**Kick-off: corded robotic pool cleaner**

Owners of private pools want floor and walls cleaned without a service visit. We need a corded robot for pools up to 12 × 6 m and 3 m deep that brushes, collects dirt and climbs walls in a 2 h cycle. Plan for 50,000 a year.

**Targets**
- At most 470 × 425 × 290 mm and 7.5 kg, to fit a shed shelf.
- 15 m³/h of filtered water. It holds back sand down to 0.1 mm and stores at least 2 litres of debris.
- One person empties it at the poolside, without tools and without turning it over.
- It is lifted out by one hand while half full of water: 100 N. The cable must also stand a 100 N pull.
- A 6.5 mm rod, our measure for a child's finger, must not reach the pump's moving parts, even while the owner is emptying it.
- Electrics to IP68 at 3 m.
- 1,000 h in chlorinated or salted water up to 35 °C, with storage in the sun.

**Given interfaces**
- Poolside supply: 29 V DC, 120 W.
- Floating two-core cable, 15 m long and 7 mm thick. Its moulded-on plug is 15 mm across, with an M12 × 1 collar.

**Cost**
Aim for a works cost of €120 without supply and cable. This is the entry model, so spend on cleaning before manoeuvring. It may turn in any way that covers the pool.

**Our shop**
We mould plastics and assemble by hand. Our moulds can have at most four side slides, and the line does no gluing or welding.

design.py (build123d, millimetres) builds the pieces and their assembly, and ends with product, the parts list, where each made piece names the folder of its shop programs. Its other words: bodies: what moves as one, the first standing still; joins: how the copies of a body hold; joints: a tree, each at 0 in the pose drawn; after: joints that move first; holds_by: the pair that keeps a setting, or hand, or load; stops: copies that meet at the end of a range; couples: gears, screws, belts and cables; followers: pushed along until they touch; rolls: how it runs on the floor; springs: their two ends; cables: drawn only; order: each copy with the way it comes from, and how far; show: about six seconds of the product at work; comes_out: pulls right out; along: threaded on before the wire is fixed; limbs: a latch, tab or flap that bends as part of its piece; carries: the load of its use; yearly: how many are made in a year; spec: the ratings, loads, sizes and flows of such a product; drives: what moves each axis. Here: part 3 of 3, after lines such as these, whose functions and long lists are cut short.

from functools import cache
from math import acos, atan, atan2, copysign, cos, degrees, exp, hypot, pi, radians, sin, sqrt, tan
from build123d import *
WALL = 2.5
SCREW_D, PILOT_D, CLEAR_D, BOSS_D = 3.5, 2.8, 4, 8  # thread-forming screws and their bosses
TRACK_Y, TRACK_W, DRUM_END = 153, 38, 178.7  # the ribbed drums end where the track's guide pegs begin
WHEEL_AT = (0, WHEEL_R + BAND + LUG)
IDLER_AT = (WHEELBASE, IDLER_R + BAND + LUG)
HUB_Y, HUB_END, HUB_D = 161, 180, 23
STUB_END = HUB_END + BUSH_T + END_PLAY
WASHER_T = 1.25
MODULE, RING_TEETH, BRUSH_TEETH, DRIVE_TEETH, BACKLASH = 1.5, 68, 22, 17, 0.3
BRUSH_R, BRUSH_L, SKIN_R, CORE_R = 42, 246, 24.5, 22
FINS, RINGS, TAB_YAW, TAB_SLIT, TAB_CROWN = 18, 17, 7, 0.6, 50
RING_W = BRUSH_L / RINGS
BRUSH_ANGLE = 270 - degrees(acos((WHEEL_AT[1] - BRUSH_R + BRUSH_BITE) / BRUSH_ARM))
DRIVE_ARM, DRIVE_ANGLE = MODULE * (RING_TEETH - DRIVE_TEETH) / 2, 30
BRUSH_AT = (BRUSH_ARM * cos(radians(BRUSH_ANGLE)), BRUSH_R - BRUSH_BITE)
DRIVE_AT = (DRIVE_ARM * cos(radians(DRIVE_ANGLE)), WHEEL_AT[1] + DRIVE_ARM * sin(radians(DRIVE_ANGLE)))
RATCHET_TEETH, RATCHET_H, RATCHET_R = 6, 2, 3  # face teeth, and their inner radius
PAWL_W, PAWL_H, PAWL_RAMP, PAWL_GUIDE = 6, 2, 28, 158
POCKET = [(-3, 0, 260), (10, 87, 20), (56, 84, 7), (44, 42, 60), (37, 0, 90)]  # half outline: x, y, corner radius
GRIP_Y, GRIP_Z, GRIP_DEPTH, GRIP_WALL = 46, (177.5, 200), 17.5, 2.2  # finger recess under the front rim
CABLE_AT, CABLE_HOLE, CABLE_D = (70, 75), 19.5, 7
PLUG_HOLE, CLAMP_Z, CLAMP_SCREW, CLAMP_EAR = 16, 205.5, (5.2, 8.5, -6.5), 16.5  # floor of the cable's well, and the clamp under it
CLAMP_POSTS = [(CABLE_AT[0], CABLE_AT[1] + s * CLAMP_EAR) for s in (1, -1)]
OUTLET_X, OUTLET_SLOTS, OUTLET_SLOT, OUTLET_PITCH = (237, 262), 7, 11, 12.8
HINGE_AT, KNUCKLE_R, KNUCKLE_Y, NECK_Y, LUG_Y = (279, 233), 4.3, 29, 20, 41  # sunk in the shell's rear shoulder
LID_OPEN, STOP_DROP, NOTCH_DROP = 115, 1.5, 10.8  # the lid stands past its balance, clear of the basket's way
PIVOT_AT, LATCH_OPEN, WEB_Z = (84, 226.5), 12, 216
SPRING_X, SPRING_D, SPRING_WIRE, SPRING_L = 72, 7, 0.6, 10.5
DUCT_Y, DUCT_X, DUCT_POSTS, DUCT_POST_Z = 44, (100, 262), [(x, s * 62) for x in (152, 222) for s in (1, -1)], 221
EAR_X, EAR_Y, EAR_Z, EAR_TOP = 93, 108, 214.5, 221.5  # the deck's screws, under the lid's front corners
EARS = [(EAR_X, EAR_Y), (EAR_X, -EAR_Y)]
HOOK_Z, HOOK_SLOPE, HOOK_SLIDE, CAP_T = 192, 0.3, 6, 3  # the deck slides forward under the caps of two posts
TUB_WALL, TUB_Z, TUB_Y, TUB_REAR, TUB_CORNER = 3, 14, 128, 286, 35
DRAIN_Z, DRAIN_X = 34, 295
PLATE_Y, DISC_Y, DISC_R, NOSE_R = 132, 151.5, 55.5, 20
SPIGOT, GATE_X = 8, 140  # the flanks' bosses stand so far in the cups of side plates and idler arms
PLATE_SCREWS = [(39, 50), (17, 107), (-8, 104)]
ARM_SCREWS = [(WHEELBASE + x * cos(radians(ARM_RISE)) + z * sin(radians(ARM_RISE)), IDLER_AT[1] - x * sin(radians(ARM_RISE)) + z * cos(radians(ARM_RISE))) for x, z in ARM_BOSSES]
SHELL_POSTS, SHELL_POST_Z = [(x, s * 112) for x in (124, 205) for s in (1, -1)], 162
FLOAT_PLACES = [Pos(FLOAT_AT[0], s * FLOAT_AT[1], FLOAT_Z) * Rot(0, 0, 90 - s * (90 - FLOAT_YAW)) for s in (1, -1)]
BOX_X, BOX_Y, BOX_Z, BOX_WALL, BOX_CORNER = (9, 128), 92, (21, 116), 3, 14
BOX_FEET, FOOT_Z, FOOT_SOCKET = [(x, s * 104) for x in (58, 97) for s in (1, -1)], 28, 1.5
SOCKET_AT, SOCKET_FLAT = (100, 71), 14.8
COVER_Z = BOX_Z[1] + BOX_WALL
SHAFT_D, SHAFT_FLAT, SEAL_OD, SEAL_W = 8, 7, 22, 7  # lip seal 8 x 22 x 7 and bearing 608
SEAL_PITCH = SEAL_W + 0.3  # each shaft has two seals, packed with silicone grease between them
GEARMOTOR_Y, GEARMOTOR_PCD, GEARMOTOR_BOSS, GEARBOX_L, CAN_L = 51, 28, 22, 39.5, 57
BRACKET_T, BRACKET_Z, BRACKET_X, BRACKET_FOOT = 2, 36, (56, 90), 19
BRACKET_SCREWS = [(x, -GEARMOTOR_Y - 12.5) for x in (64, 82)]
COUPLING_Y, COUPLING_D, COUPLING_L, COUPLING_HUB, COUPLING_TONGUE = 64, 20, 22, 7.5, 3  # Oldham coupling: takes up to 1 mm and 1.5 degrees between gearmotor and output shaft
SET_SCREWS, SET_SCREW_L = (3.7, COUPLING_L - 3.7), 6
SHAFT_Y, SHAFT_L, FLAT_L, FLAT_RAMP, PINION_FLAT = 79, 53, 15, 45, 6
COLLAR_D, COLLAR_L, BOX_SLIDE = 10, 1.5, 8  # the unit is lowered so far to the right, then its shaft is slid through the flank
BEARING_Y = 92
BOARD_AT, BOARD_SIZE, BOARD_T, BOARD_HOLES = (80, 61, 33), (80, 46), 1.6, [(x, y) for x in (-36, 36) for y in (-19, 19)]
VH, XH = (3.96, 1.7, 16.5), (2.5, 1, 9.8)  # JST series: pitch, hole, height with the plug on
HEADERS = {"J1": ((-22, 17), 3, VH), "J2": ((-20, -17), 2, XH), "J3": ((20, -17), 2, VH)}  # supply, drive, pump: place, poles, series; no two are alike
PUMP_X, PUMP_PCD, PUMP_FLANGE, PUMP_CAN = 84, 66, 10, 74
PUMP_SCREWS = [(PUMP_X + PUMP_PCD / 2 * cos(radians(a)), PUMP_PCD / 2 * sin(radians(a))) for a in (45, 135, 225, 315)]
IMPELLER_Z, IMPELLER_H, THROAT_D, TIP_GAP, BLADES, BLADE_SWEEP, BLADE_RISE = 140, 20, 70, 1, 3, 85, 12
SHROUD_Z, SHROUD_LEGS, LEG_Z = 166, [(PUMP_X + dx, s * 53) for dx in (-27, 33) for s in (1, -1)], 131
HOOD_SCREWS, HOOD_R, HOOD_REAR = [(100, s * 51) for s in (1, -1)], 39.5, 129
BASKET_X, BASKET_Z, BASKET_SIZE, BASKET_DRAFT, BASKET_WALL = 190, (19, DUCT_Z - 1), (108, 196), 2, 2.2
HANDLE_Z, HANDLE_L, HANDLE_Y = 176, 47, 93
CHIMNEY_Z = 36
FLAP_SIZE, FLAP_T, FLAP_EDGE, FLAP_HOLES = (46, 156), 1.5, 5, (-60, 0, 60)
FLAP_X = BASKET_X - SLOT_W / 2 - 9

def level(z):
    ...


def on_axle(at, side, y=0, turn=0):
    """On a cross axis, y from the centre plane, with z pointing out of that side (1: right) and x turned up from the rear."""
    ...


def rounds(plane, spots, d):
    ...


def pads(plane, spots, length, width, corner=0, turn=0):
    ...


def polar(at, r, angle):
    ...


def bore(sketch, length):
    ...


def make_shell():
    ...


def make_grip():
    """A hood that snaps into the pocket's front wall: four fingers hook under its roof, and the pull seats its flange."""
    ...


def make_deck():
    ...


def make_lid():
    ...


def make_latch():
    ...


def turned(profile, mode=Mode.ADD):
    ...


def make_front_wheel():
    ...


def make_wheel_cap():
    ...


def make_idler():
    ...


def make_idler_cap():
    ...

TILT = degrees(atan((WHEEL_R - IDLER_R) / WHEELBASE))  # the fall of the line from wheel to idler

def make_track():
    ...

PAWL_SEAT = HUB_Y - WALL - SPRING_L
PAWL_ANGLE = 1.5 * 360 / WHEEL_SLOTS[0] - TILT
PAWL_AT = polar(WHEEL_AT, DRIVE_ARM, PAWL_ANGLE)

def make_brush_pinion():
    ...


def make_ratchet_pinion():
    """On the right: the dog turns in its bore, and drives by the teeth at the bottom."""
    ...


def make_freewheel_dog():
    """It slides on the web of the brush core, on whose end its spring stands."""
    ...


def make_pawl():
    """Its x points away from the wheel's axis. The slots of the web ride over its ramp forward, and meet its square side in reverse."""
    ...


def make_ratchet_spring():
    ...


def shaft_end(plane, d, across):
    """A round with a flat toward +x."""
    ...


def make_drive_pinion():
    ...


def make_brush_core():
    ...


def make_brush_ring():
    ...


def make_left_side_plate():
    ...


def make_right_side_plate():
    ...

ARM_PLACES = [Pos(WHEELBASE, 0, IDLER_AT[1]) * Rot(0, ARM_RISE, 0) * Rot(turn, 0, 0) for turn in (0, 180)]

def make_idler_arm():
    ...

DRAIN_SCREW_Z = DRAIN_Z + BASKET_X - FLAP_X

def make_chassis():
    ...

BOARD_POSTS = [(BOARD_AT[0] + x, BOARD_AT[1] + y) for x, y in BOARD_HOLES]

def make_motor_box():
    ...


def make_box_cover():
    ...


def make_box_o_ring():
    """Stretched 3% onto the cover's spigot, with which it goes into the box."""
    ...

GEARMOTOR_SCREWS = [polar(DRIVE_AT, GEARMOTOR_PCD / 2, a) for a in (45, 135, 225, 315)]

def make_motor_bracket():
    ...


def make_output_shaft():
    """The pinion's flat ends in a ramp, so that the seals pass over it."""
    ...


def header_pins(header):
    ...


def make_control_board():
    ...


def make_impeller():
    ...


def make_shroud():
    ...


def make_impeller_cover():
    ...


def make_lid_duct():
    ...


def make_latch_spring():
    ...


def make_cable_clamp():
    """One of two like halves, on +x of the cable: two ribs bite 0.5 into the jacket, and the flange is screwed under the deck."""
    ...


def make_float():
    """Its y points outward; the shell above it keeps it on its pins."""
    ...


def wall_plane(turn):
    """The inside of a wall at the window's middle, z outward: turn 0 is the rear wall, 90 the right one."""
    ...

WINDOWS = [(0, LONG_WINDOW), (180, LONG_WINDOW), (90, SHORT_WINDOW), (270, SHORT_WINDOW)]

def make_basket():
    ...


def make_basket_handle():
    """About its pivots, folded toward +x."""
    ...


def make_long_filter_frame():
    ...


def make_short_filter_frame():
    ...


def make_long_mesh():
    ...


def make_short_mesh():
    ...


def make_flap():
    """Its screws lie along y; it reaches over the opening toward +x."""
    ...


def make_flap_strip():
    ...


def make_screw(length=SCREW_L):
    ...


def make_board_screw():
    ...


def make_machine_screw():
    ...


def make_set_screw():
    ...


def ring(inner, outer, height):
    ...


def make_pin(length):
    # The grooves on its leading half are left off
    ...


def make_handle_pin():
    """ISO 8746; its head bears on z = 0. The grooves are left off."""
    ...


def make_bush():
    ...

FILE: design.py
def make_shaft_seal():
    """The open side with the lip's spring is at +z, toward the water."""
    r, h = SHAFT_D / 2, (SEAL_OD - SHAFT_D) / 2
    section = [(0.93, 0), (1, 0.1), (1, 0.9), (0.93, 1), (0.76, 1), (0.72, 0.95), (0.72, 0.28), (0.3, 0.28), (0.25, 0.42), (0.4, 0.6), (0.4, 0.72), (0.36, 0.88), (0.3, 0.95), (0.23, 0.95), (0, 0.72), (0.205, 0.28), (0.22, 0)]
    with BuildPart() as seal:
        turned([(r + a * h, b * SEAL_W) for a, b in section])
    return seal.part


def make_gearmotor():
    end = -GEARBOX_L - CAN_L
    with BuildPart() as motor:
        turned([(0, end - 2), (5.7, end - 2), (5.7, end), (17.9, end, 1), (17.9, -GEARBOX_L - 0.5), (17.4, -GEARBOX_L), (18, -GEARBOX_L + 0.5), (18, -0.4), (17.6, 0), (GEARMOTOR_BOSS / 2, 0), (GEARMOTOR_BOSS / 2, 2.5), (4.05, 2.5), (4.05, -7), (0, -7)])
        bore(rounds(level(0), [polar((0, 0), GEARMOTOR_PCD / 2, a) for a in (45, 135, 225, 315)], 3), -7)
        extrude(pads(level(end), [(0, 12), (0, -12)], 3.2, 0.5), -6)  # terminals
    return motor.part


def make_gearmotor_shaft():
    with BuildPart() as shaft:
        turned([(0, -7), (SHAFT_D / 2, -7), (SHAFT_D / 2, 19.6), (SHAFT_D / 2 - 0.4, 20), (0, 20)])
        bore(pads(level(5), [(SHAFT_FLAT, 0)], SHAFT_D, 20), 15)
    return shaft.part


def make_coupling():
    """Two hubs with a set screw each; the cross disc between them is drawn in one with them."""
    r, hub, end = COUPLING_D / 2, COUPLING_HUB, COUPLING_L
    with BuildPart() as coupling:
        turned([(SHAFT_D / 2, 0), (r, 0), (r, end), (SHAFT_D / 2, end), (SHAFT_D / 2, end - hub), (0, end - hub), (0, hub), (SHAFT_D / 2, hub)])
        for y, turn in ((hub, 0), (end - hub - 0.3, 90)):  # each hub drives the disc by a tongue
            for s in (1, -1):
                bore(pads(level(y), [polar((0, 0), s * (r + COUPLING_TONGUE), turn)], 2 * r, 2 * r), 0.3)
        bore(rounds(Plane.YZ, [(0, y) for y in SET_SCREWS], 4), r)
    return coupling.part


PUMP_TAGS = [(-4, 33), (4, 33)]


def make_pump_motor():
    end = -PUMP_FLANGE - PUMP_CAN
    with BuildPart() as motor:
        turned([(0, end - 6), (12, end - 6, 1.5), (12, end), (29, end, 4), (29, -PUMP_FLANGE), (37, -PUMP_FLANGE), (37, 0), (SEAL_OD / 2 - 0.05, 0), (SEAL_OD / 2 - 0.05, WALL), (4.05, WALL), (4.05, -30), (0, -30)])
        bore(rounds(level(0), [(x - PUMP_X, y) for x, y in PUMP_SCREWS], CLEAR_D), -PUMP_FLANGE)
        extrude(pads(level(-PUMP_FLANGE), PUMP_TAGS, 4.8, 0.8), -7)  # terminals
    return motor.part


def make_pump_shaft():
    step = IMPELLER_Z - BOX_Z[1]
    with BuildPart() as shaft:
        turned([(0, -30), (SHAFT_D / 2, -30), (SHAFT_D / 2, step - 1), (SHAFT_D / 2 - 0.35, step), (0, step)])
        extrude(shaft_end(level(step), 6, 5), IMPELLER_H)
        bore(rounds(level(step + IMPELLER_H), [(0, 0)], 3), -8)
    return shaft.part


def make_power_socket():
    """Its flange and gasket stand on z = 0: M16 x 1.5 with a flat in the cover, M12 x 1 for the plug."""
    with BuildPart() as socket:
        turned([(0, -10), (8, -10), (8, 0), (11, 0), (11, 3), (6, 3), (6, 13), (4.1, 13), (4.1, 5), (0, 5)])
        bore(pads(level(-10), [(SOCKET_FLAT, 0)], 16, 20), 10)
        extrude(pads(level(-10), [(-3, 0), (3, 0)], 0.8, 2.8), -5)
    return socket.part


def make_socket_nut():
    with BuildPart() as nut:
        with BuildSketch():
            RegularPolygon(9.5, 6, major_radius=False)
            Circle(8, mode=Mode.SUBTRACT)
        extrude(amount=4)
    return nut.part


def make_power_plug():
    with BuildPart() as plug:
        turned([(0, 5), (4, 5), (4, 13), (6, 13), (6, 4.5), (7.5, 4.5), (7.5, 18, 1), (6.2, 18), (6, 34), (4.5, 44), (0, 44)])
    return plug.part

def make_board_plug(poles=2):
    """A JST VH header with its keyed, latching plug."""
    pitch, _, height = VH
    with BuildPart() as plug:
        extrude(pads(level(0), [(0, 0)], poles * pitch, 8.5), 3.2)
        extrude(pads(level(3.2), [(0, 0)], poles * pitch, 6.4), height - 3.2)
        extrude(pads(level(7), [(0, 3.9)], 4, 1.6), 8)
    return plug.part


def make_supply_plug():
    return make_board_plug(HEADERS["J1"][1])


def make_drive_plug():
    """A shrouded two-pole JST XH header with its keyed plug."""
    with BuildPart() as plug:
        extrude(pads(level(0), [(0, -0.5)], 7.4, 5.75), 7)
        extrude(pads(level(7), [(0, -0.5)], 7.3, 4.1), XH[2] - 7)
    return plug.part


# Places

def meshed(angle, teeth):
    """The turn of a pinion that stands at that angle in a front wheel's ring."""
    return angle - (angle + TILT) * RING_TEETH / teeth


def on_board(header):
    return Pos(*BOARD_AT) * Pos(*HEADERS[header][0], BOARD_T)


def downward(spots, z):
    return [Pos(*spot, z) for spot in spots]


def upward(spots, z):
    return [Pos(*spot, z) * Rot(180, 0, 0) for spot in spots]


SIDES = (-1, 1)
AXLES = [(at, s) for at in (WHEEL_AT, IDLER_AT) for s in SIDES]
BRUSH_TURN = meshed(BRUSH_ANGLE, BRUSH_TEETH) + 2 * 360 / BRUSH_TEETH
DRIVE_TURN = meshed(DRIVE_ANGLE, DRIVE_TEETH) + 9 * 360 / DRIVE_TEETH  # set screws uppermost
FLAPS = [Pos(FLAP_X, 0, CHIMNEY_Z), Plane((DRAIN_X, 0, DRAIN_SCREW_Z), (0, 0, -1), (1, 0, 0)).location]
PANELS = [wall_plane(turn).location for turn, _ in WINDOWS]
CLAMP_HALVES = [Pos(*CABLE_AT, CLAMP_Z) * Rot(0, 0, turn) for turn in (0, 180)]
SCREWS = {
    "left plate": [on_axle(at, -1, PLATE_Y + SPIGOT + WALL) for at in PLATE_SCREWS],
    "right plate": [on_axle(at, 1, PLATE_Y + SPIGOT + WALL) for at in PLATE_SCREWS],
    "inlet flap": [FLAPS[0] * Pos(0, y, FLAP_T + WALL) for y in FLAP_HOLES],
    "drain flap": [FLAPS[1] * Pos(0, y, FLAP_T + WALL) for y in FLAP_HOLES],
    "bracket": downward(BRACKET_SCREWS, BRACKET_Z + BRACKET_T),
    "shroud": downward(SHROUD_LEGS, LEG_Z + WALL),
    "impeller cover": downward(HOOD_SCREWS, SHROUD_Z + 2 * WALL),
    "box": downward(BOX_FEET, FOOT_Z + BOX_WALL),
    "deck": downward(EARS, EAR_Z + WALL),
    "shell": downward(SHELL_POSTS, SHELL_POST_Z + WALL),
    "cable clamp": [place * Pos(*CLAMP_SCREW) * Rot(0, 90, 0) for place in CLAMP_HALVES],
    "clamp ears": upward(CLAMP_POSTS, CLAMP_Z - WALL),
    "duct": upward(DUCT_POSTS, DUCT_POST_Z - WALL),
    "left axles": [on_axle(at, -1, STUB_END + WASHER_T) for at in (WHEEL_AT, IDLER_AT)],
    "right axles": [on_axle(at, 1, STUB_END + WASHER_T) for at in (WHEEL_AT, IDLER_AT)],
}

if __name__ == "__main__":
    arm, wheel, wheel_cap, idler, idler_cap, track = make_idler_arm(), make_front_wheel(), make_wheel_cap(), make_idler(), make_idler_cap(), make_track()
    brush_ring, ratchet_spring, bush, washer, seal, block = make_brush_ring(), make_ratchet_spring(), make_bush(), ring(4.3, 20, WASHER_T), make_shaft_seal(), make_float()
    long_frame, short_frame, long_mesh, short_mesh, flap, strip = make_long_filter_frame(), make_short_filter_frame(), make_long_mesh(), make_short_mesh(), make_flap(), make_flap_strip()
    screw, long_screw, board_screw, machine_screw, pin = make_screw(), make_screw(19), make_board_screw(), make_machine_screw(), make_pin(12)
    clamp, hinge_pin, handle_pin, arm_screw, set_screw = make_cable_clamp(), make_pin(30), make_handle_pin(), make_screw(), make_set_screw()
    assembly = Compound(children=[
        Pos() * make_chassis(),  # Chassis-1
        Pos() * make_left_side_plate(),  # Left side plate-1
        Pos() * make_right_side_plate(),  # Right side plate-1
        *[place * arm for place in ARM_PLACES],  # Idler arm
        *[on_axle(at, s, PLATE_Y + SPIGOT + WALL) * arm_screw for s in SIDES for at in ARM_SCREWS],  # Arm screw
        Pos() * make_shell(),  # Shell-1
        Pos() * make_deck(),  # Deck-1
        Pos() * make_grip(),  # Grip-1
        *[place * clamp for place in CLAMP_HALVES],  # Cable clamp
        *[place * block for place in FLOAT_PLACES],  # Float
        Pos() * make_lid(),  # Lid-1
        Pos() * make_lid_duct(),  # Lid duct-1
        Pos() * make_latch(),  # Latch-1
        Pos(SPRING_X, 0, WEB_Z + WALL) * make_latch_spring(),  # Latch spring-1
        *[on_axle(HINGE_AT, s, LUG_Y - 30) * hinge_pin for s in SIDES],  # Hinge pin
        *[on_axle(PIVOT_AT, s, DUCT_Y - 9.2) * pin for s in SIDES],  # Pin
        *[on_axle((BASKET_X, HANDLE_Z), s, BASKET_SIZE[1] / 2) * handle_pin for s in SIDES],  # Handle pin
        *[on_axle(WHEEL_AT, s, 0, -TILT) * wheel for s in SIDES],  # Front wheel
        *[on_axle(WHEEL_AT, s, 0, -TILT) * wheel_cap for s in SIDES],  # Wheel cap
        *[on_axle(IDLER_AT, s, 0, -TILT) * idler for s in SIDES],  # Idler
        *[on_axle(IDLER_AT, s, 0, -TILT) * idler_cap for s in SIDES],  # Idler cap
        *[on_axle(WHEEL_AT, s, 0, -TILT) * track for s in SIDES],  # Track
        *[on_axle(at, s, HUB_END) * bush for at, s in AXLES],  # Bush
        *[on_axle(at, s, DISC_Y) * bush for at, s in ((BRUSH_AT, -1), (BRUSH_AT, 1), (DRIVE_AT, -1))],  # Bush
        *[on_axle(at, s, STUB_END) * washer for at, s in AXLES],  # Axle washer
        on_axle(BRUSH_AT, -1, 0, BRUSH_TURN) * make_brush_core(),  # Brush core-1
        *[on_axle(BRUSH_AT, -1, RING_W * (k - (RINGS - 1) / 2), BRUSH_TURN) * brush_ring for k in range(RINGS)],  # Brush ring
        on_axle(BRUSH_AT, -1, 0, BRUSH_TURN) * make_brush_pinion(),  # Brush pinion-1
        on_axle(BRUSH_AT, 1, 0, BRUSH_TURN) * make_ratchet_pinion(),  # Ratchet pinion-1
        on_axle(BRUSH_AT, 1, 0, BRUSH_TURN) * make_freewheel_dog(),  # Freewheel dog-1
        on_axle(PAWL_AT, 1, 0, PAWL_ANGLE) * make_pawl(),  # Pawl-1
        *[on_axle(at, 1, y) * ratchet_spring for at, y in ((BRUSH_AT, BRUSH_L / 2), (PAWL_AT, PAWL_SEAT))],  # Ratchet spring
        on_axle(DRIVE_AT, -1, 0, DRIVE_TURN) * make_drive_pinion(),  # Drive pinion-1
        Pos() * make_motor_box(),  # Motor box-1
        Pos() * make_box_cover(),  # Box cover-1
        Pos() * make_box_o_ring(),  # Box O-ring-1
        Pos() * make_motor_bracket(),  # Motor bracket-1
        on_axle(DRIVE_AT, -1, GEARMOTOR_Y) * make_gearmotor(),  # Gearmotor-1
        on_axle(DRIVE_AT, -1, GEARMOTOR_Y, DRIVE_TURN) * make_gearmotor_shaft(),  # Gearmotor shaft-1
        on_axle(DRIVE_AT, -1, SHAFT_Y, DRIVE_TURN) * make_output_shaft(),  # Output shaft-1
        on_axle(DRIVE_AT, -1, COUPLING_Y, DRIVE_TURN) * make_coupling(),  # Coupling-1
        *[on_axle(DRIVE_AT, -1, COUPLING_Y, DRIVE_TURN) * Pos(SHAFT_FLAT - SHAFT_D / 2 + SET_SCREW_L, 0, y) * Rot(0, 90, 0) * set_screw for y in SET_SCREWS],  # Set screw
        on_axle(DRIVE_AT, -1, BEARING_Y) * ring(12.6, SEAL_OD, SEAL_W),  # Bearing outer ring-1
        on_axle(DRIVE_AT, -1, BEARING_Y) * ring(SHAFT_D, 12.5, SEAL_W),  # Bearing inner ring-1
        *[on_axle(DRIVE_AT, -1, BEARING_Y + k * SEAL_PITCH) * seal for k in (1, 2)],  # Shaft seal
        *[Pos(PUMP_X, 0, BOX_Z[1] + WALL + k * SEAL_PITCH) * seal for k in (1, 0)],  # Shaft seal
        Pos(PUMP_X, 0, BOX_Z[1]) * make_pump_motor(),  # Pump motor-1
        Pos(PUMP_X, 0, BOX_Z[1]) * make_pump_shaft(),  # Pump motor shaft-1
        Pos(PUMP_X, 0, IMPELLER_Z) * make_impeller(),  # Impeller-1
        Pos() * make_shroud(),  # Shroud-1
        Pos() * make_impeller_cover(),  # Impeller cover-1
        Pos(*BOARD_AT) * make_control_board(),  # Control board-1
        on_board("J1") * make_supply_plug(),  # Supply plug-1
        on_board("J2") * make_drive_plug(),  # Drive plug-1
        on_board("J3") * make_board_plug(),  # Board plug-1
        Pos(*SOCKET_AT, COVER_Z) * make_power_socket(),  # Power socket-1
        Pos(*SOCKET_AT, BOX_Z[1] - 4) * make_socket_nut(),  # Socket nut-1
        Pos(*SOCKET_AT, COVER_Z) * make_power_plug(),  # Power plug-1
        Pos() * make_basket(),  # Basket-1
        Pos(BASKET_X, 0, HANDLE_Z) * make_basket_handle(),  # Basket handle-1
        *[place * long_frame for place in PANELS[:2]],  # Long filter frame
        *[place * long_mesh for place in PANELS[:2]],  # Long mesh
        *[place * short_frame for place in PANELS[2:]],  # Short filter frame
        *[place * short_mesh for place in PANELS[2:]],  # Short mesh
        *[place * flap for place in FLAPS],  # Flap
        *[place * Pos(0, 0, FLAP_T) * strip for place in FLAPS],  # Flap strip
        *[place * screw for group in SCREWS.values() for place in group],  # Screw
        *[place * long_screw for place in upward(PUMP_SCREWS, BOX_Z[1] - PUMP_FLANGE)],  # Pump screw
        *[place * board_screw for place in downward(BOARD_POSTS, BOARD_AT[2] + BOARD_T)],  # Board screw
        *[on_axle(at, -1, GEARMOTOR_Y + BRACKET_T) * machine_screw for at in GEARMOTOR_SCREWS],  # Machine screw
        Pos(PUMP_X, 0, IMPELLER_Z + IMPELLER_H + WALL) * machine_screw,  # Machine screw-5
    ])


def copies(name, *numbers):
    return [f"{name}-{n}" for n in numbers]


def screws(group):
    first = sum(len(SCREWS[g]) for g in list(SCREWS)[:list(SCREWS).index(group)]) + 1
    return copies("Screw", *range(first, first + len(SCREWS[group])))


def made(name, material, finish, **more):
    return {name: {"folder": name.lower().replace(" ", "_"), "material": material, "finish": finish, **more}}


def thread(male, d, pitch, start, end):
    return {"male": male, "d": d, "pitch": pitch, "from": list(start), "to": list(end)}


def put(names, way=None, travel=40):
    return {"put": [names] if isinstance(names, str) else names, **({"from": list(way), "travel": travel} if way else {})}


def cross_hinge(name, on, at, y=0, way=-1, **more):
    return {"name": name, "type": "hinge", "on": on, "moves": name, "at": [at[0], y, at[1]], "axis": [0, way, 0], **more}


def wire(colour, *points):
    return {"d": 1.8, "finish": colour + " plastic", "through": [["chassis", list(at), list(way)] for at, way in points]}


def plug_top(header, pole):
    (x, y), (_, _, height) = header_pins(header)[0 if pole < 0 else -1], HEADERS[header][2]
    return BOARD_AT[0] + x, BOARD_AT[1] + y, BOARD_AT[2] + BOARD_T + height


UP, DOWN, FRONT, REAR, LEFT, RIGHT = (0, 0, 1), (0, 0, -1), (-1, 0, 0), (1, 0, 0), (0, -1, 0), (0, 1, 0)
BLUE, GREY, DARK, BLACK, WHITE = "#4c9be6 plastic", "#7b7b79 plastic", "#353535 plastic", "#141414 plastic", "#f2f2f0 plastic"
STAINLESS = {"material": "stainless steel 316", "finish": "stainless steel"}
GEARMOTOR = "brushed DC motor with planetary gearbox and D shaft, 51:1, 24 V, 1.4 A, 1.5 N m at 110 rpm"
PUMP_MOTOR = "brushed DC pump motor 58 mm, 24 V, 55 W, 2800 rpm, 0.19 N m, stainless shaft, hard-chromed and ground for the seals"
POWER_SOCKET = "sealed two-pole power socket for a panel, M16 x 1.5, IP68, 60 V, 12 A, with gasket"
BOARD_PLUGS = ["Supply plug-1", "Drive plug-1", "Board plug-1"]
BRUSH_RINGS = copies("Brush ring", *range(1, RINGS + 1))
PLUG_TOP, LOOP_R = COVER_Z + 44, 23
LOOP_AT = (SOCKET_AT[0], SOCKET_AT[1] + 2 * LOOP_R)
SUPPLY_LEAD = [((*SOCKET_AT, PLUG_TOP), UP), ((SOCKET_AT[0], SOCKET_AT[1] + LOOP_R, PLUG_TOP + LOOP_R), RIGHT), ((*LOOP_AT, PLUG_TOP), DOWN),
               (((LOOP_AT[0] + CABLE_AT[0]) / 2, (LOOP_AT[1] + CABLE_AT[1]) / 2, PLUG_TOP - 26), (CABLE_AT[0] - LOOP_AT[0], CABLE_AT[1] - LOOP_AT[1], 0)), ((*CABLE_AT, PLUG_TOP), UP), ((*CABLE_AT, CLAMP_Z + 12), UP)]
SET_SCREW_WAY = (cos(radians(DRIVE_TURN)), 0, sin(radians(DRIVE_TURN)))
TRACK_MID = TRACK_Y + TRACK_W / 2
TERMINAL_Y = GEARBOX_L + CAN_L + 6 - GEARMOTOR_Y
DRIVE_RATIO, BRUSH_RATIO = RING_TEETH / DRIVE_TEETH, RING_TEETH / BRUSH_TEETH


def cheek(n, side, way, bushes):
    return [{"group": side + " plate", "steps": [put(f"{side.title()} side plate-1"), put(copies("Bush", *bushes), way)]}, put(f"@{side} plate", way), put(f"Idler arm-{n}", way),
            put(screws(side + " plate") + copies("Arm screw", 2 * n - 1, 2 * n), way)]


def sprung(name, on, at):
    return {"name": name, "type": "slide", "on": on, "moves": name, "at": [at[0], DISC_Y, at[1]], "axis": list(RIGHT), "range": [-RATCHET_H - 1, 0]}


def running_gear(n, side, way):
    return [
        {"group": side + " wheel", "steps": [put(f"Front wheel-{n}"), put(f"Bush-{n}", way)]}, put(f"@{side} wheel", way, 50),
        {"group": side + " idler", "steps": [put(f"Idler-{n}"), put(f"Bush-{n + 2}", way)]}, put(f"@{side} idler", way, 50),
        put(copies("Axle washer", n, n + 2), way), put(screws(side + " axles"), way), {**put(f"Track-{n}"), "in_place": "wound"}, put([f"Wheel cap-{n}", f"Idler cap-{n}"], way)]


product = {
    "name": "Robotic pool cleaner",
    "yearly": 50000,
    "pieces": {
        **made("Chassis", "ABS", BLACK), **made("Left side plate", "acetal (POM)", DARK), **made("Right side plate", "acetal (POM)", DARK), **made("Idler arm", "acetal (POM)", BLACK),
        **made("Shell", "ASA", WHITE), **made("Deck", "ASA", BLUE), **made("Grip", "ASA", BLUE), **made("Lid", "ASA", BLUE), **made("Lid duct", "ASA", BLUE), **made("Latch", "acetal (POM)", GREY),
        **made("Latch spring", "stainless steel 304", "stainless steel"), **made("Cable clamp", "PP-GF30", BLACK), **made("Float", "foam", "#404040 foam"),
        **made("Front wheel", "acetal (POM)", BLACK), **made("Wheel cap", "acetal (POM)", BLUE), **made("Idler", "acetal (POM)", BLUE), **made("Idler cap", "acetal (POM)", BLUE),
        **made("Track", "TPU", "#787876 plastic"), **made("Brush core", "PVC", DARK),
        **made("Brush ring", "TPE", "#6a6a68 plastic"),
        **made("Brush pinion", "acetal (POM)", DARK), **made("Ratchet pinion", "acetal (POM)", DARK), **made("Drive pinion", "acetal (POM)", WHITE),
        **made("Freewheel dog", "acetal (POM)", WHITE), **made("Pawl", "acetal (POM)", WHITE), **made("Ratchet spring", "stainless steel 304", "stainless steel"),
        **made("Motor box", "PP-GF30", BLACK), **made("Box cover", "PP-GF30", DARK), **made("Motor bracket", "galvanised steel DX51D", "zinc steel"),
        **made("Output shaft", "stainless steel 316", "stainless steel"),
        **made("Control board", "FR4", "green"), **made("Impeller", "PP-GF30", BLACK), **made("Shroud", "ABS", BLACK), **made("Impeller cover", "ABS", DARK),
        **made("Basket", "PP", WHITE), **made("Basket handle", "PP", WHITE), **made("Long filter frame", "PP", BLACK), **made("Short filter frame", "PP", BLACK),
        **made("Long mesh", "fabric", "white fabric"), **made("Short mesh", "fabric", "white fabric"),  # polyester filter mesh, 90 micron
        **made("Flap", "rubber EPDM", "black rubber"), **made("Flap strip", "PP", BLACK),
        "Gearmotor": {"bought": GEARMOTOR, "material": "steel and zinc", "finish": "steel", "grams": 397, "threads": [thread(False, 3, 0.5, (*at, 0), (*at, -7)) for a in (45, 135, 225, 315) for at in [polar((0, 0), GEARMOTOR_PCD / 2, a)]]},
        "Gearmotor shaft": {"bought": GEARMOTOR, "material": "steel C45", "finish": "steel", "grams": 11},
        "Pump motor": {"bought": PUMP_MOTOR, "material": "steel", "finish": "zinc steel", "grams": 1050},
        "Pump motor shaft": {"bought": PUMP_MOTOR, **STAINLESS, "grams": 26, "threads": [thread(False, 3, 0.5, (0, 0, top), (0, 0, top - 8)) for top in [IMPELLER_Z + IMPELLER_H - BOX_Z[1]]]},
        "Coupling": {"bought": "Oldham coupling 20 x 22, bores 8, 3 N m, aluminium hubs, acetal disc", "material": "aluminium 6061-T6", "finish": "aluminium", "grams": 14,
                     "threads": [thread(False, 4, 0.7, (COUPLING_D / 2, 0, y), (SHAFT_D / 2, 0, y)) for y in SET_SCREWS]},
        "Bearing outer ring": {"bought": "BEARING 608"}, "Bearing inner ring": {"bought": "BEARING 608"},
        "Shaft seal": {"bought": "rotary shaft seal 8 x 22 x 7, type A, nbr, stainless spring", "material": "rubber NBR", "finish": "black rubber", "grams": 5.1},
        "Box O-ring": {"bought": "O-ring 172 x 3, NBR 60", "material": "rubber NBR", "finish": "black rubber", "grams": 5},
        # Bushes and seals are sold 0.1 to 0.3 over their bores; they are drawn at the bore's size
        "Bush": {"bought": "flanged plain bush 16 x 18 x 17, flange 24, plastic", "material": "filled pa6 with solid lubricant", "finish": "dark grey plastic", "grams": 1.6},
        "Axle washer": {"bought": "penny washer 4.3 x 20 x 1.25, A4", **STAINLESS, "grams": 3},
        "Power socket": {"bought": POWER_SOCKET, "material": "PA6", "finish": BLACK, "grams": 9, "threads": [thread(True, 16, 1.5, (0, 0, 0), (0, 0, -10)), thread(True, 12, 1, (0, 0, 3), (0, 0, 13))]},
        "Socket nut": {"bought": "panel nut M16 x 1.5", "material": "brass", "finish": "nickel", "grams": 4, "threads": [thread(False, 16, 1.5, (0, 0, 0), (0, 0, 4))]},
        "Power plug": {"bought": "two-pole screw-collar plug M12 x 1, IP68, 60 V, 12 A, moulded on the floating supply cable", "material": "PA6", "finish": BLACK, "grams": 12, "threads": [thread(False, 12, 1, (0, 0, 4.5), (0, 0, 13))]},
        "Supply plug": {"bought": "JST VH three-pole header with keyed plug, 250 V, 10 A", "material": "PA6", "finish": "white plastic", "grams": 2.2},  # its middle pole is unused
        "Drive plug": {"bought": "JST XH two-pole header with keyed plug, 250 V, 3 A", "material": "PA6", "finish": "white plastic", "grams": 0.5},
        "Board plug": {"bought": "JST VH two-pole header with keyed plug, 250 V, 10 A", "material": "PA6", "finish": "white plastic", "grams": 1.5},
        "Pin": {"bought": "half-length grooved pin 3 x 12, A4, ISO 8741", **STAINLESS, "grams": 0.7}, "Hinge pin": {"bought": "half-length grooved pin 3 x 30, A4, ISO 8741", **STAINLESS, "grams": 1.7},
        "Handle pin": {"bought": "grooved pin with round head 3 x 12, A4, ISO 8746", **STAINLESS, "grams": 0.9},
        "Arm screw": {"bought": "TAPPING 3.5x13", **STAINLESS, "finish": "blackened steel"},
        "Screw": {"bought": "TAPPING 3.5x13", **STAINLESS}, "Pump screw": {"bought": "TAPPING 3.5x19", **STAINLESS}, "Board screw": {"bought": "TAPPING 2.9x9.5", **STAINLESS},
        "Machine screw": {"bought": "ISO7045 M3x8", **STAINLESS}, "Set screw": {"bought": "ISO4026 M4x6", **STAINLESS},  # both with a locking patch
    },
    "bodies": {
        "chassis": ["Chassis-1"],
        "drive": ["Gearmotor shaft-1", "Coupling-1", *copies("Set screw", 1, 2), "Output shaft-1", "Bearing inner ring-1", "Drive pinion-1"],
        "left wheel": ["Front wheel-1", "Wheel cap-1", "Bush-1"], "right wheel": ["Front wheel-2", "Wheel cap-2", "Bush-2"],
        "left idler": ["Idler-1", "Idler cap-1", "Bush-3"], "right idler": ["Idler-2", "Idler cap-2", "Bush-4"],
        "brush": ["Brush core-1", *BRUSH_RINGS, "Brush pinion-1", "Ratchet spring-1"], "dog": ["Freewheel dog-1"], "ratchet pinion": ["Ratchet pinion-1"], "pawl": ["Pawl-1"],
        "impeller": ["Pump motor shaft-1", "Impeller-1", "Machine screw-5"],
        "lid": ["Lid-1", "Lid duct-1", *copies("Hinge pin", 1, 2), "Latch spring-1", *screws("duct")],
        "latch": ["Latch-1", *copies("Pin", 1, 2)],
        "basket": ["Basket-1", "Flap-1", "Flap strip-1", *screws("inlet flap"), *(c for name in ("Long filter frame", "Long mesh", "Short filter frame", "Short mesh") for c in copies(name, 1, 2))],
        "handle": ["Basket handle-1", *copies("Handle pin", 1, 2)],
    },
    "joins": [
        *([f"Bush-{n}", seat, "press"] for n, seat in enumerate(["Front wheel-1", "Front wheel-2", "Idler-1", "Idler-2", "Left side plate-1", "Right side plate-1", "Left side plate-1"], 1)),
        *(join for n in (1, 2) for join in (
            [f"Wheel cap-{n}", f"Front wheel-{n}", "snap"], [f"Idler cap-{n}", f"Idler-{n}", "snap"], [f"Hinge pin-{n}", "Lid duct-1", "press"], [f"Pin-{n}", "Latch-1", "press"], [f"Handle pin-{n}", "Basket handle-1", "press"], [f"Float-{n}", "Chassis-1", "press"],
            [f"Long filter frame-{n}", "Basket-1", "snap"], [f"Short filter frame-{n}", "Basket-1", "snap"], [f"Long filter frame-{n}", f"Long mesh-{n}", "overmould"], [f"Short filter frame-{n}", f"Short mesh-{n}", "overmould"])),
        *([copy, "Brush core-1", "press"] for copy in BRUSH_RINGS), ["Box cover-1", "Motor box-1", "snap"], ["Grip-1", "Deck-1", "snap"],
        # The bearing's rings are light push fits, the outer one shut in between shoulder and seal
        ["Bearing outer ring-1", "Motor box-1", "press"], ["Bearing inner ring-1", "Output shaft-1", "press"],
        *([f"Shaft seal-{n}", seat, "press"] for n, seat in enumerate(["Motor box-1"] * 2 + ["Box cover-1"] * 2, 1)),
        *([plug, "Control board-1", "solder"] for plug in BOARD_PLUGS),  # only the header is soldered; its plug pulls off
    ],
    "joints": [
        cross_hinge("drive", "chassis", DRIVE_AT, -BEARING_Y),
        cross_hinge("left wheel", "chassis", WHEEL_AT, -TRACK_MID), cross_hinge("right wheel", "chassis", WHEEL_AT, TRACK_MID),
        cross_hinge("left idler", "chassis", IDLER_AT, -TRACK_MID), cross_hinge("right idler", "chassis", IDLER_AT, TRACK_MID),
        cross_hinge("brush", "chassis", BRUSH_AT), cross_hinge("ratchet pinion", "chassis", BRUSH_AT, DISC_Y), sprung("dog", "brush", BRUSH_AT), sprung("pawl", "chassis", PAWL_AT),
        {"name": "impeller", "type": "hinge", "on": "chassis", "moves": "impeller", "at": [PUMP_X, 0, BOX_Z[1]], "axis": [0, 0, 1]},
        cross_hinge("lid", "chassis", HINGE_AT, way=1, range=[0, LID_OPEN], after={"latch": LATCH_OPEN}, holds_by="hand"),
        cross_hinge("latch", "lid", PIVOT_AT, way=1, range=[0, LATCH_OPEN]),
        {"name": "basket", "type": "slide", "on": "chassis", "moves": "basket", "at": [BASKET_X, 0, BASKET_Z[0]], "axis": [0, 0, 1], "range": [0, 240], "comes_out": True, "holds_by": "hand", "after": {"latch": LATCH_OPEN, "lid": LID_OPEN}},
        cross_hinge("handle", "basket", (BASKET_X, HANDLE_Z), range=[0, 180], after={"latch": LATCH_OPEN, "lid": LID_OPEN}, holds_by="hand"),
    ],
    "stops": [
        {"joint": "lid", "at": 0, "between": ["Lid-1", "Deck-1"]}, {"joint": "lid", "at": LID_OPEN, "between": ["Lid duct-1", "Shell-1"]},
        {"joint": "latch", "at": 0, "between": ["Latch-1", "Lid-1"]}, {"joint": "latch", "at": LATCH_OPEN, "between": ["Latch-1", "Lid-1"]},
        {"joint": "dog", "at": 0, "between": ["Freewheel dog-1", "Ratchet pinion-1"]}, {"joint": "dog", "at": -RATCHET_H - 1, "between": ["Freewheel dog-1", "Brush core-1"]},
        {"joint": "pawl", "at": 0, "between": ["Pawl-1", "Front wheel-2"]}, {"joint": "pawl", "at": -PAWL_H - 1, "between": ["Pawl-1", "Right side plate-1"]},
        {"joint": "basket", "at": 0, "between": ["Basket-1", "Chassis-1"]},
        {"joint": "handle", "at": 0, "between": ["Basket handle-1", "Basket-1"]}, {"joint": "handle", "at": 180, "between": ["Basket handle-1", "Basket-1"]},
    ],
    "couples": [
        {"follows": "left wheel", "drive": "drive", "ratio": 1 / DRIVE_RATIO, "between": ["Front wheel-1", "Drive pinion-1"]},
        {"follows": "brush", "drive": "left wheel", "ratio": BRUSH_RATIO, "between": ["Brush pinion-1", "Front wheel-1"]},
        {"follows": "ratchet pinion", "drive": "brush", "ratio": 1, "between": ["Ratchet pinion-1", "Freewheel dog-1"]},  # forward only: in reverse the dog slips
        {"follows": "right wheel", "drive": "ratchet pinion", "ratio": 1 / BRUSH_RATIO, "between": ["Front wheel-2", "Ratchet pinion-1"]},
        {"follows": "left idler", "drive": "left wheel", "between": ["Idler-1", "Front wheel-1"], "belt": "Track-1"},
        {"follows": "right idler", "drive": "right wheel", "between": ["Idler-2", "Front wheel-2"], "belt": "Track-2"},
    ],
    "followers": [{"joint": "pawl", "between": ["Pawl-1", "Front wheel-2"], "toward": 1}],
    "drives": [
        {"joint": "drive", "by": ["Gearmotor-1", "Gearmotor shaft-1"], "rated": 1.5, "peak": 1.8, "speed": 660},
        {"joint": "impeller", "by": ["Pump motor-1", "Pump motor shaft-1"], "rated": 0.19, "peak": 0.25, "speed": 16800},
    ],
    "rolls": {"along": [-1, 0, 0], "wheels": [["left wheel", "Front wheel-1"], ["right wheel", "Front wheel-2"], ["left idler", "Idler-1"], ["right idler", "Idler-2"]], "driven_by": "left wheel"},
    "limbs": [{"name": name, "of": copy, "box": [[FLAP_EDGE + 1, -90, -1], [FLAP_SIZE[0], 90, FLAP_T + 1]], "at": list((place * Pos(FLAP_EDGE + 1, 0, FLAP_T)).position), "axis": [0, -1, 0], "range": [0, 55]}
              for name, copy, place in zip(("inlet flap", "drain flap"), copies("Flap", 1, 2), FLAPS)],
    "carries": [{"on": ["Basket-1"], "newtons": 15}],  # wet leaves and sand
    "springs": [
        {"copy": "Latch spring-1", "from": ["latch", [SPRING_X, 0, WEB_Z + WALL]], "to": ["lid", [SPRING_X, 0, WEB_Z + WALL + SPRING_L]]},
        *({"copy": f"Ratchet spring-{n}", "from": [seat, [x, y, z]], "to": [body, [x, y + SPRING_L, z]]} for n, seat, body, (x, z), y in ((1, "brush", "dog", BRUSH_AT, BRUSH_L / 2), (2, "chassis", "pawl", PAWL_AT, PAWL_SEAT))),
    ],
    # Rails: 29 V, 4.1 A from the poolside supply (120 W), whose switch is the stop, through the floating cable, plug and socket to J1 and its 5 A fuse (the supply trips on overload);
    # 3.3 V, 15 mA from U1 for the controller U2, the motion sensor U4 and the shunt's amplifier U7, and 5 V, 2 mA from U6 for the gate driver U5, all on the board.
    # Gearmotor: bridge U3 (limited to 1.65 A, which is 1.8 N m, by a shunt that U2 reads to cut off a stall), pulsed to 24 V, 1.4 A, by J2. Pump motor: switch Q1, driven by U5, with a shunt read by U7 (cut off at 4 A), pulsed to 24 V, 3 A, by J3.
    # The leads from the box's cover lie in loops, so that it lifts off before they are unplugged.
    "cables": [
        # The lead runs on for 15 m to the supply; here it ends just above its clamp
        {"d": CABLE_D, "finish": "black rubber", "through": [["chassis", list(at), list(way)] for at, way in SUPPLY_LEAD]},
        *(cable for pole, colour in ((-1, "red"), (1, "black")) for cable in (
            wire(colour, ((SOCKET_AT[0] + 3 * pole, SOCKET_AT[1], COVER_Z - 15), DOWN), ((116, 78 + 2 * pole, 76), DOWN), ((101, 80 + 2 * pole, 60), FRONT),
                 ((70, 80 + 2 * pole, 80), FRONT), (plug_top("J1", pole), DOWN)),
            wire(colour, (plug_top("J2", pole), UP), ((48 + 2 * pole, TERMINAL_Y + 13 - 2 * pole, DRIVE_AT[1] - 12 * pole - 4), (-0.7, 0.2, 0.6)), ((DRIVE_AT[0], TERMINAL_Y, DRIVE_AT[1] - 12 * pole), LEFT)),
            wire(colour, (plug_top("J3", pole), UP), ((114, 54 + 2 * pole, 80), UP), ((100, 60 + 2 * pole, 98), FRONT), ((68, 56 + 2 * pole, 78), DOWN), ((78 + 2 * pole, 46, 62), (0.7, -0.7, 0)),
                 ((PUMP_X + PUMP_TAGS[pole > 0][0], PUMP_TAGS[0][1], BOX_Z[1] - PUMP_FLANGE - 7), UP)))),
    ],
    "order": [
        put("Chassis-1"),
        *cheek(1, "left", LEFT, (5, 7)), *cheek(2, "right", RIGHT, (6,)),
        put("Flap-2", REAR), put("Flap strip-2", REAR), put(screws("drain flap"), REAR),
        {"group": "motor unit", "steps": [
            put("Motor box-1"),
            {"group": "board", "steps": [put("Control board-1"), put(BOARD_PLUGS, UP)]}, put("@board", UP, 100), put(copies("Board screw", 1, 2, 3, 4), UP, 100),
            {"group": "gearmotor", "steps": [put(["Gearmotor-1", "Gearmotor shaft-1"]), put("Motor bracket-1", LEFT), put(copies("Machine screw", 1, 2, 3, 4), LEFT), put("Coupling-1", LEFT), put("Set screw-1", SET_SCREW_WAY, 20)]},
            put("@gearmotor", UP, 110), put(screws("bracket"), UP, 100),
            {"group": "output", "steps": [put("Output shaft-1"), put(["Bearing outer ring-1", "Bearing inner ring-1"], RIGHT)]}, put("@output", LEFT, 50), put("Set screw-2", SET_SCREW_WAY, 40),
            put("Shaft seal-1", LEFT), put("Shaft seal-2", LEFT),  # over a fitting sleeve
            {"group": "pump", "steps": [put("Box cover-1"), put("Box O-ring-1", DOWN), put("Shaft seal-3", DOWN), put("Shaft seal-4", DOWN), put(["Pump motor-1", "Pump motor shaft-1"], DOWN, 70), put(copies("Pump screw", 1, 2, 3, 4), DOWN, 110),
                                        put("Power socket-1", UP), put("Socket nut-1", DOWN)]},
            put("@pump", UP, 110), put("Impeller-1", UP), put("Machine screw-5", UP), put("Shroud-1", UP, 50), put(screws("shroud"), UP, 60)]},
        {"put": ["@motor unit"], "path": [[0, 0, FOOT_SOCKET + 0.5], [0, BOX_SLIDE, 0], [0, 0, 200]]}, put(screws("box"), UP, 200), put(copies("Float", 1, 2), UP, 120),
        put("Shell-1", UP, 150), put(screws("shell"), UP, 100),
        {"group": "deck", "steps": [  # the plug is passed through the deck before the clamp closes on its lead
            put("Deck-1"), {"put": ["Grip-1"], "path": [[GRIP_DEPTH + 4, 0, 0], [0, 0, 70]]},
            {"group": "cable clamp", "steps": [put("Cable clamp-1"), put("Cable clamp-2", FRONT, 20), put(screws("cable clamp")[0], REAR, 20), put(screws("cable clamp")[1], FRONT, 20)]},
            put("@cable clamp", DOWN), put(screws("clamp ears"), DOWN)]},
        {"put": ["@deck"], "path": [[HOOK_SLIDE, 0, HOOK_SLIDE * HOOK_SLOPE], [0, 0, 90]]}, put(screws("deck"), UP), put("Power plug-1", UP, 125),
        {"put": ["Impeller cover-1"], "path": [[48, 0, 0], [0, 0, 90]]}, put(screws("impeller cover"), UP, 80),
        {"group": "brush", "steps": [put("Brush core-1"), *(put(copy, LEFT, BRUSH_L + 10 - RING_W * k) for k, copy in enumerate(BRUSH_RINGS))]}, put("@brush", DOWN, 90),
        put("Brush pinion-1", LEFT, 90), put("Drive pinion-1", LEFT, 90),
        put(copies("Ratchet spring", 1, 2), RIGHT, 60), put(["Freewheel dog-1", "Pawl-1"], RIGHT, 70), put("Ratchet pinion-1", RIGHT, 60),
        *running_gear(1, "left", LEFT), *running_gear(2, "right", RIGHT),
        {"group": "basket", "steps": [
            put("Basket-1"), put("Flap-1", UP, 170), put("Flap strip-1", UP, 170), put(screws("inlet flap"), UP, 170),
            # Each frame is moulded onto its mesh, and comes to the basket as one panel with it
            *(step for (turn, _), (size, n) in zip(WINDOWS, (("Long", 1), ("Long", 2), ("Short", 1), ("Short", 2))) for step in (
                {"group": f"panel {turn}", "steps": [put(f"{size} mesh-{n}"), put(f"{size} filter frame-{n}", tuple(wall_plane(turn).z_dir), 10)]},
                {"put": [f"@panel {turn}"], "path": [list(wall_plane(turn).z_dir * (-13 if size == "Long" else -7)), [0, 0, 170]]})),
            put("Basket handle-1", UP), put("Handle pin-1", LEFT, 20), put("Handle pin-2", RIGHT, 20)]},
        put("@basket", UP, 240),
        {"group": "lid", "steps": [
            {"group": "duct", "steps": [put("Lid duct-1"), put("Latch-1", FRONT), put("Pin-1", LEFT, 20), put("Pin-2", RIGHT, 20)]},
            put("Lid-1"), put("Latch spring-1", DOWN), put("@duct", DOWN, 80), put(screws("duct"), DOWN, 60)]},
        # The latch is held open, or snaps past its catch, as the lid comes down
        put("@lid", UP, 90), put("Hinge pin-1", LEFT, 80), put("Hinge pin-2", RIGHT, 80),
    ],
    "show": [
        {"move": {"drive": 1080, "impeller": 3600, "inlet flap": 45}, "seconds": 2.5, "steady": True},
        {"move": {"drive": 1800, "impeller": 5760}, "seconds": 1.5, "steady": True},
        {"move": {"inlet flap": 0, "latch": LATCH_OPEN}, "seconds": 0.4},
        {"move": {"lid": LID_OPEN}, "seconds": 0.9},
        {"move": {"handle": 90}, "seconds": 0.4},
        {"move": {"basket": 200}, "seconds": 1},
    ],

    "spec": {
        "size": [420, 384, 261], "grams": 6500, "volts": 29, "watts": 120, "ip": 68,
        "loads": [
            {"on": "Grip-1", "newtons": 100, "way": list(UP), "at": [POCKET[0][0] - 4, 0, GRIP_Z[1] - GRIP_WALL]},  # lifted from the pool by the grip, still half full of water
            {"on": "Deck-1", "newtons": 100, "way": list(UP), "at": [CABLE_AT[0], CABLE_AT[1] + 10, CLAMP_Z]},  # a pull on the cable
            {"joint": "lid", "newtons": 26},  # a harder push on the open lid tips the robot over
            {"joint": "drive", "newton_metres": 1.8},
        ],
        "flows": [{"of": "water", "bar": 0.07, "in": [BASKET_X, 0, TUB_Z + 3], "out": [OUTLET_X[0] + 10, 0, 242], "open": {"inlet flap": 55}, "bore": 5}],  # 15 m3/h; the bore is that of one slot of the finger guard
    },
}
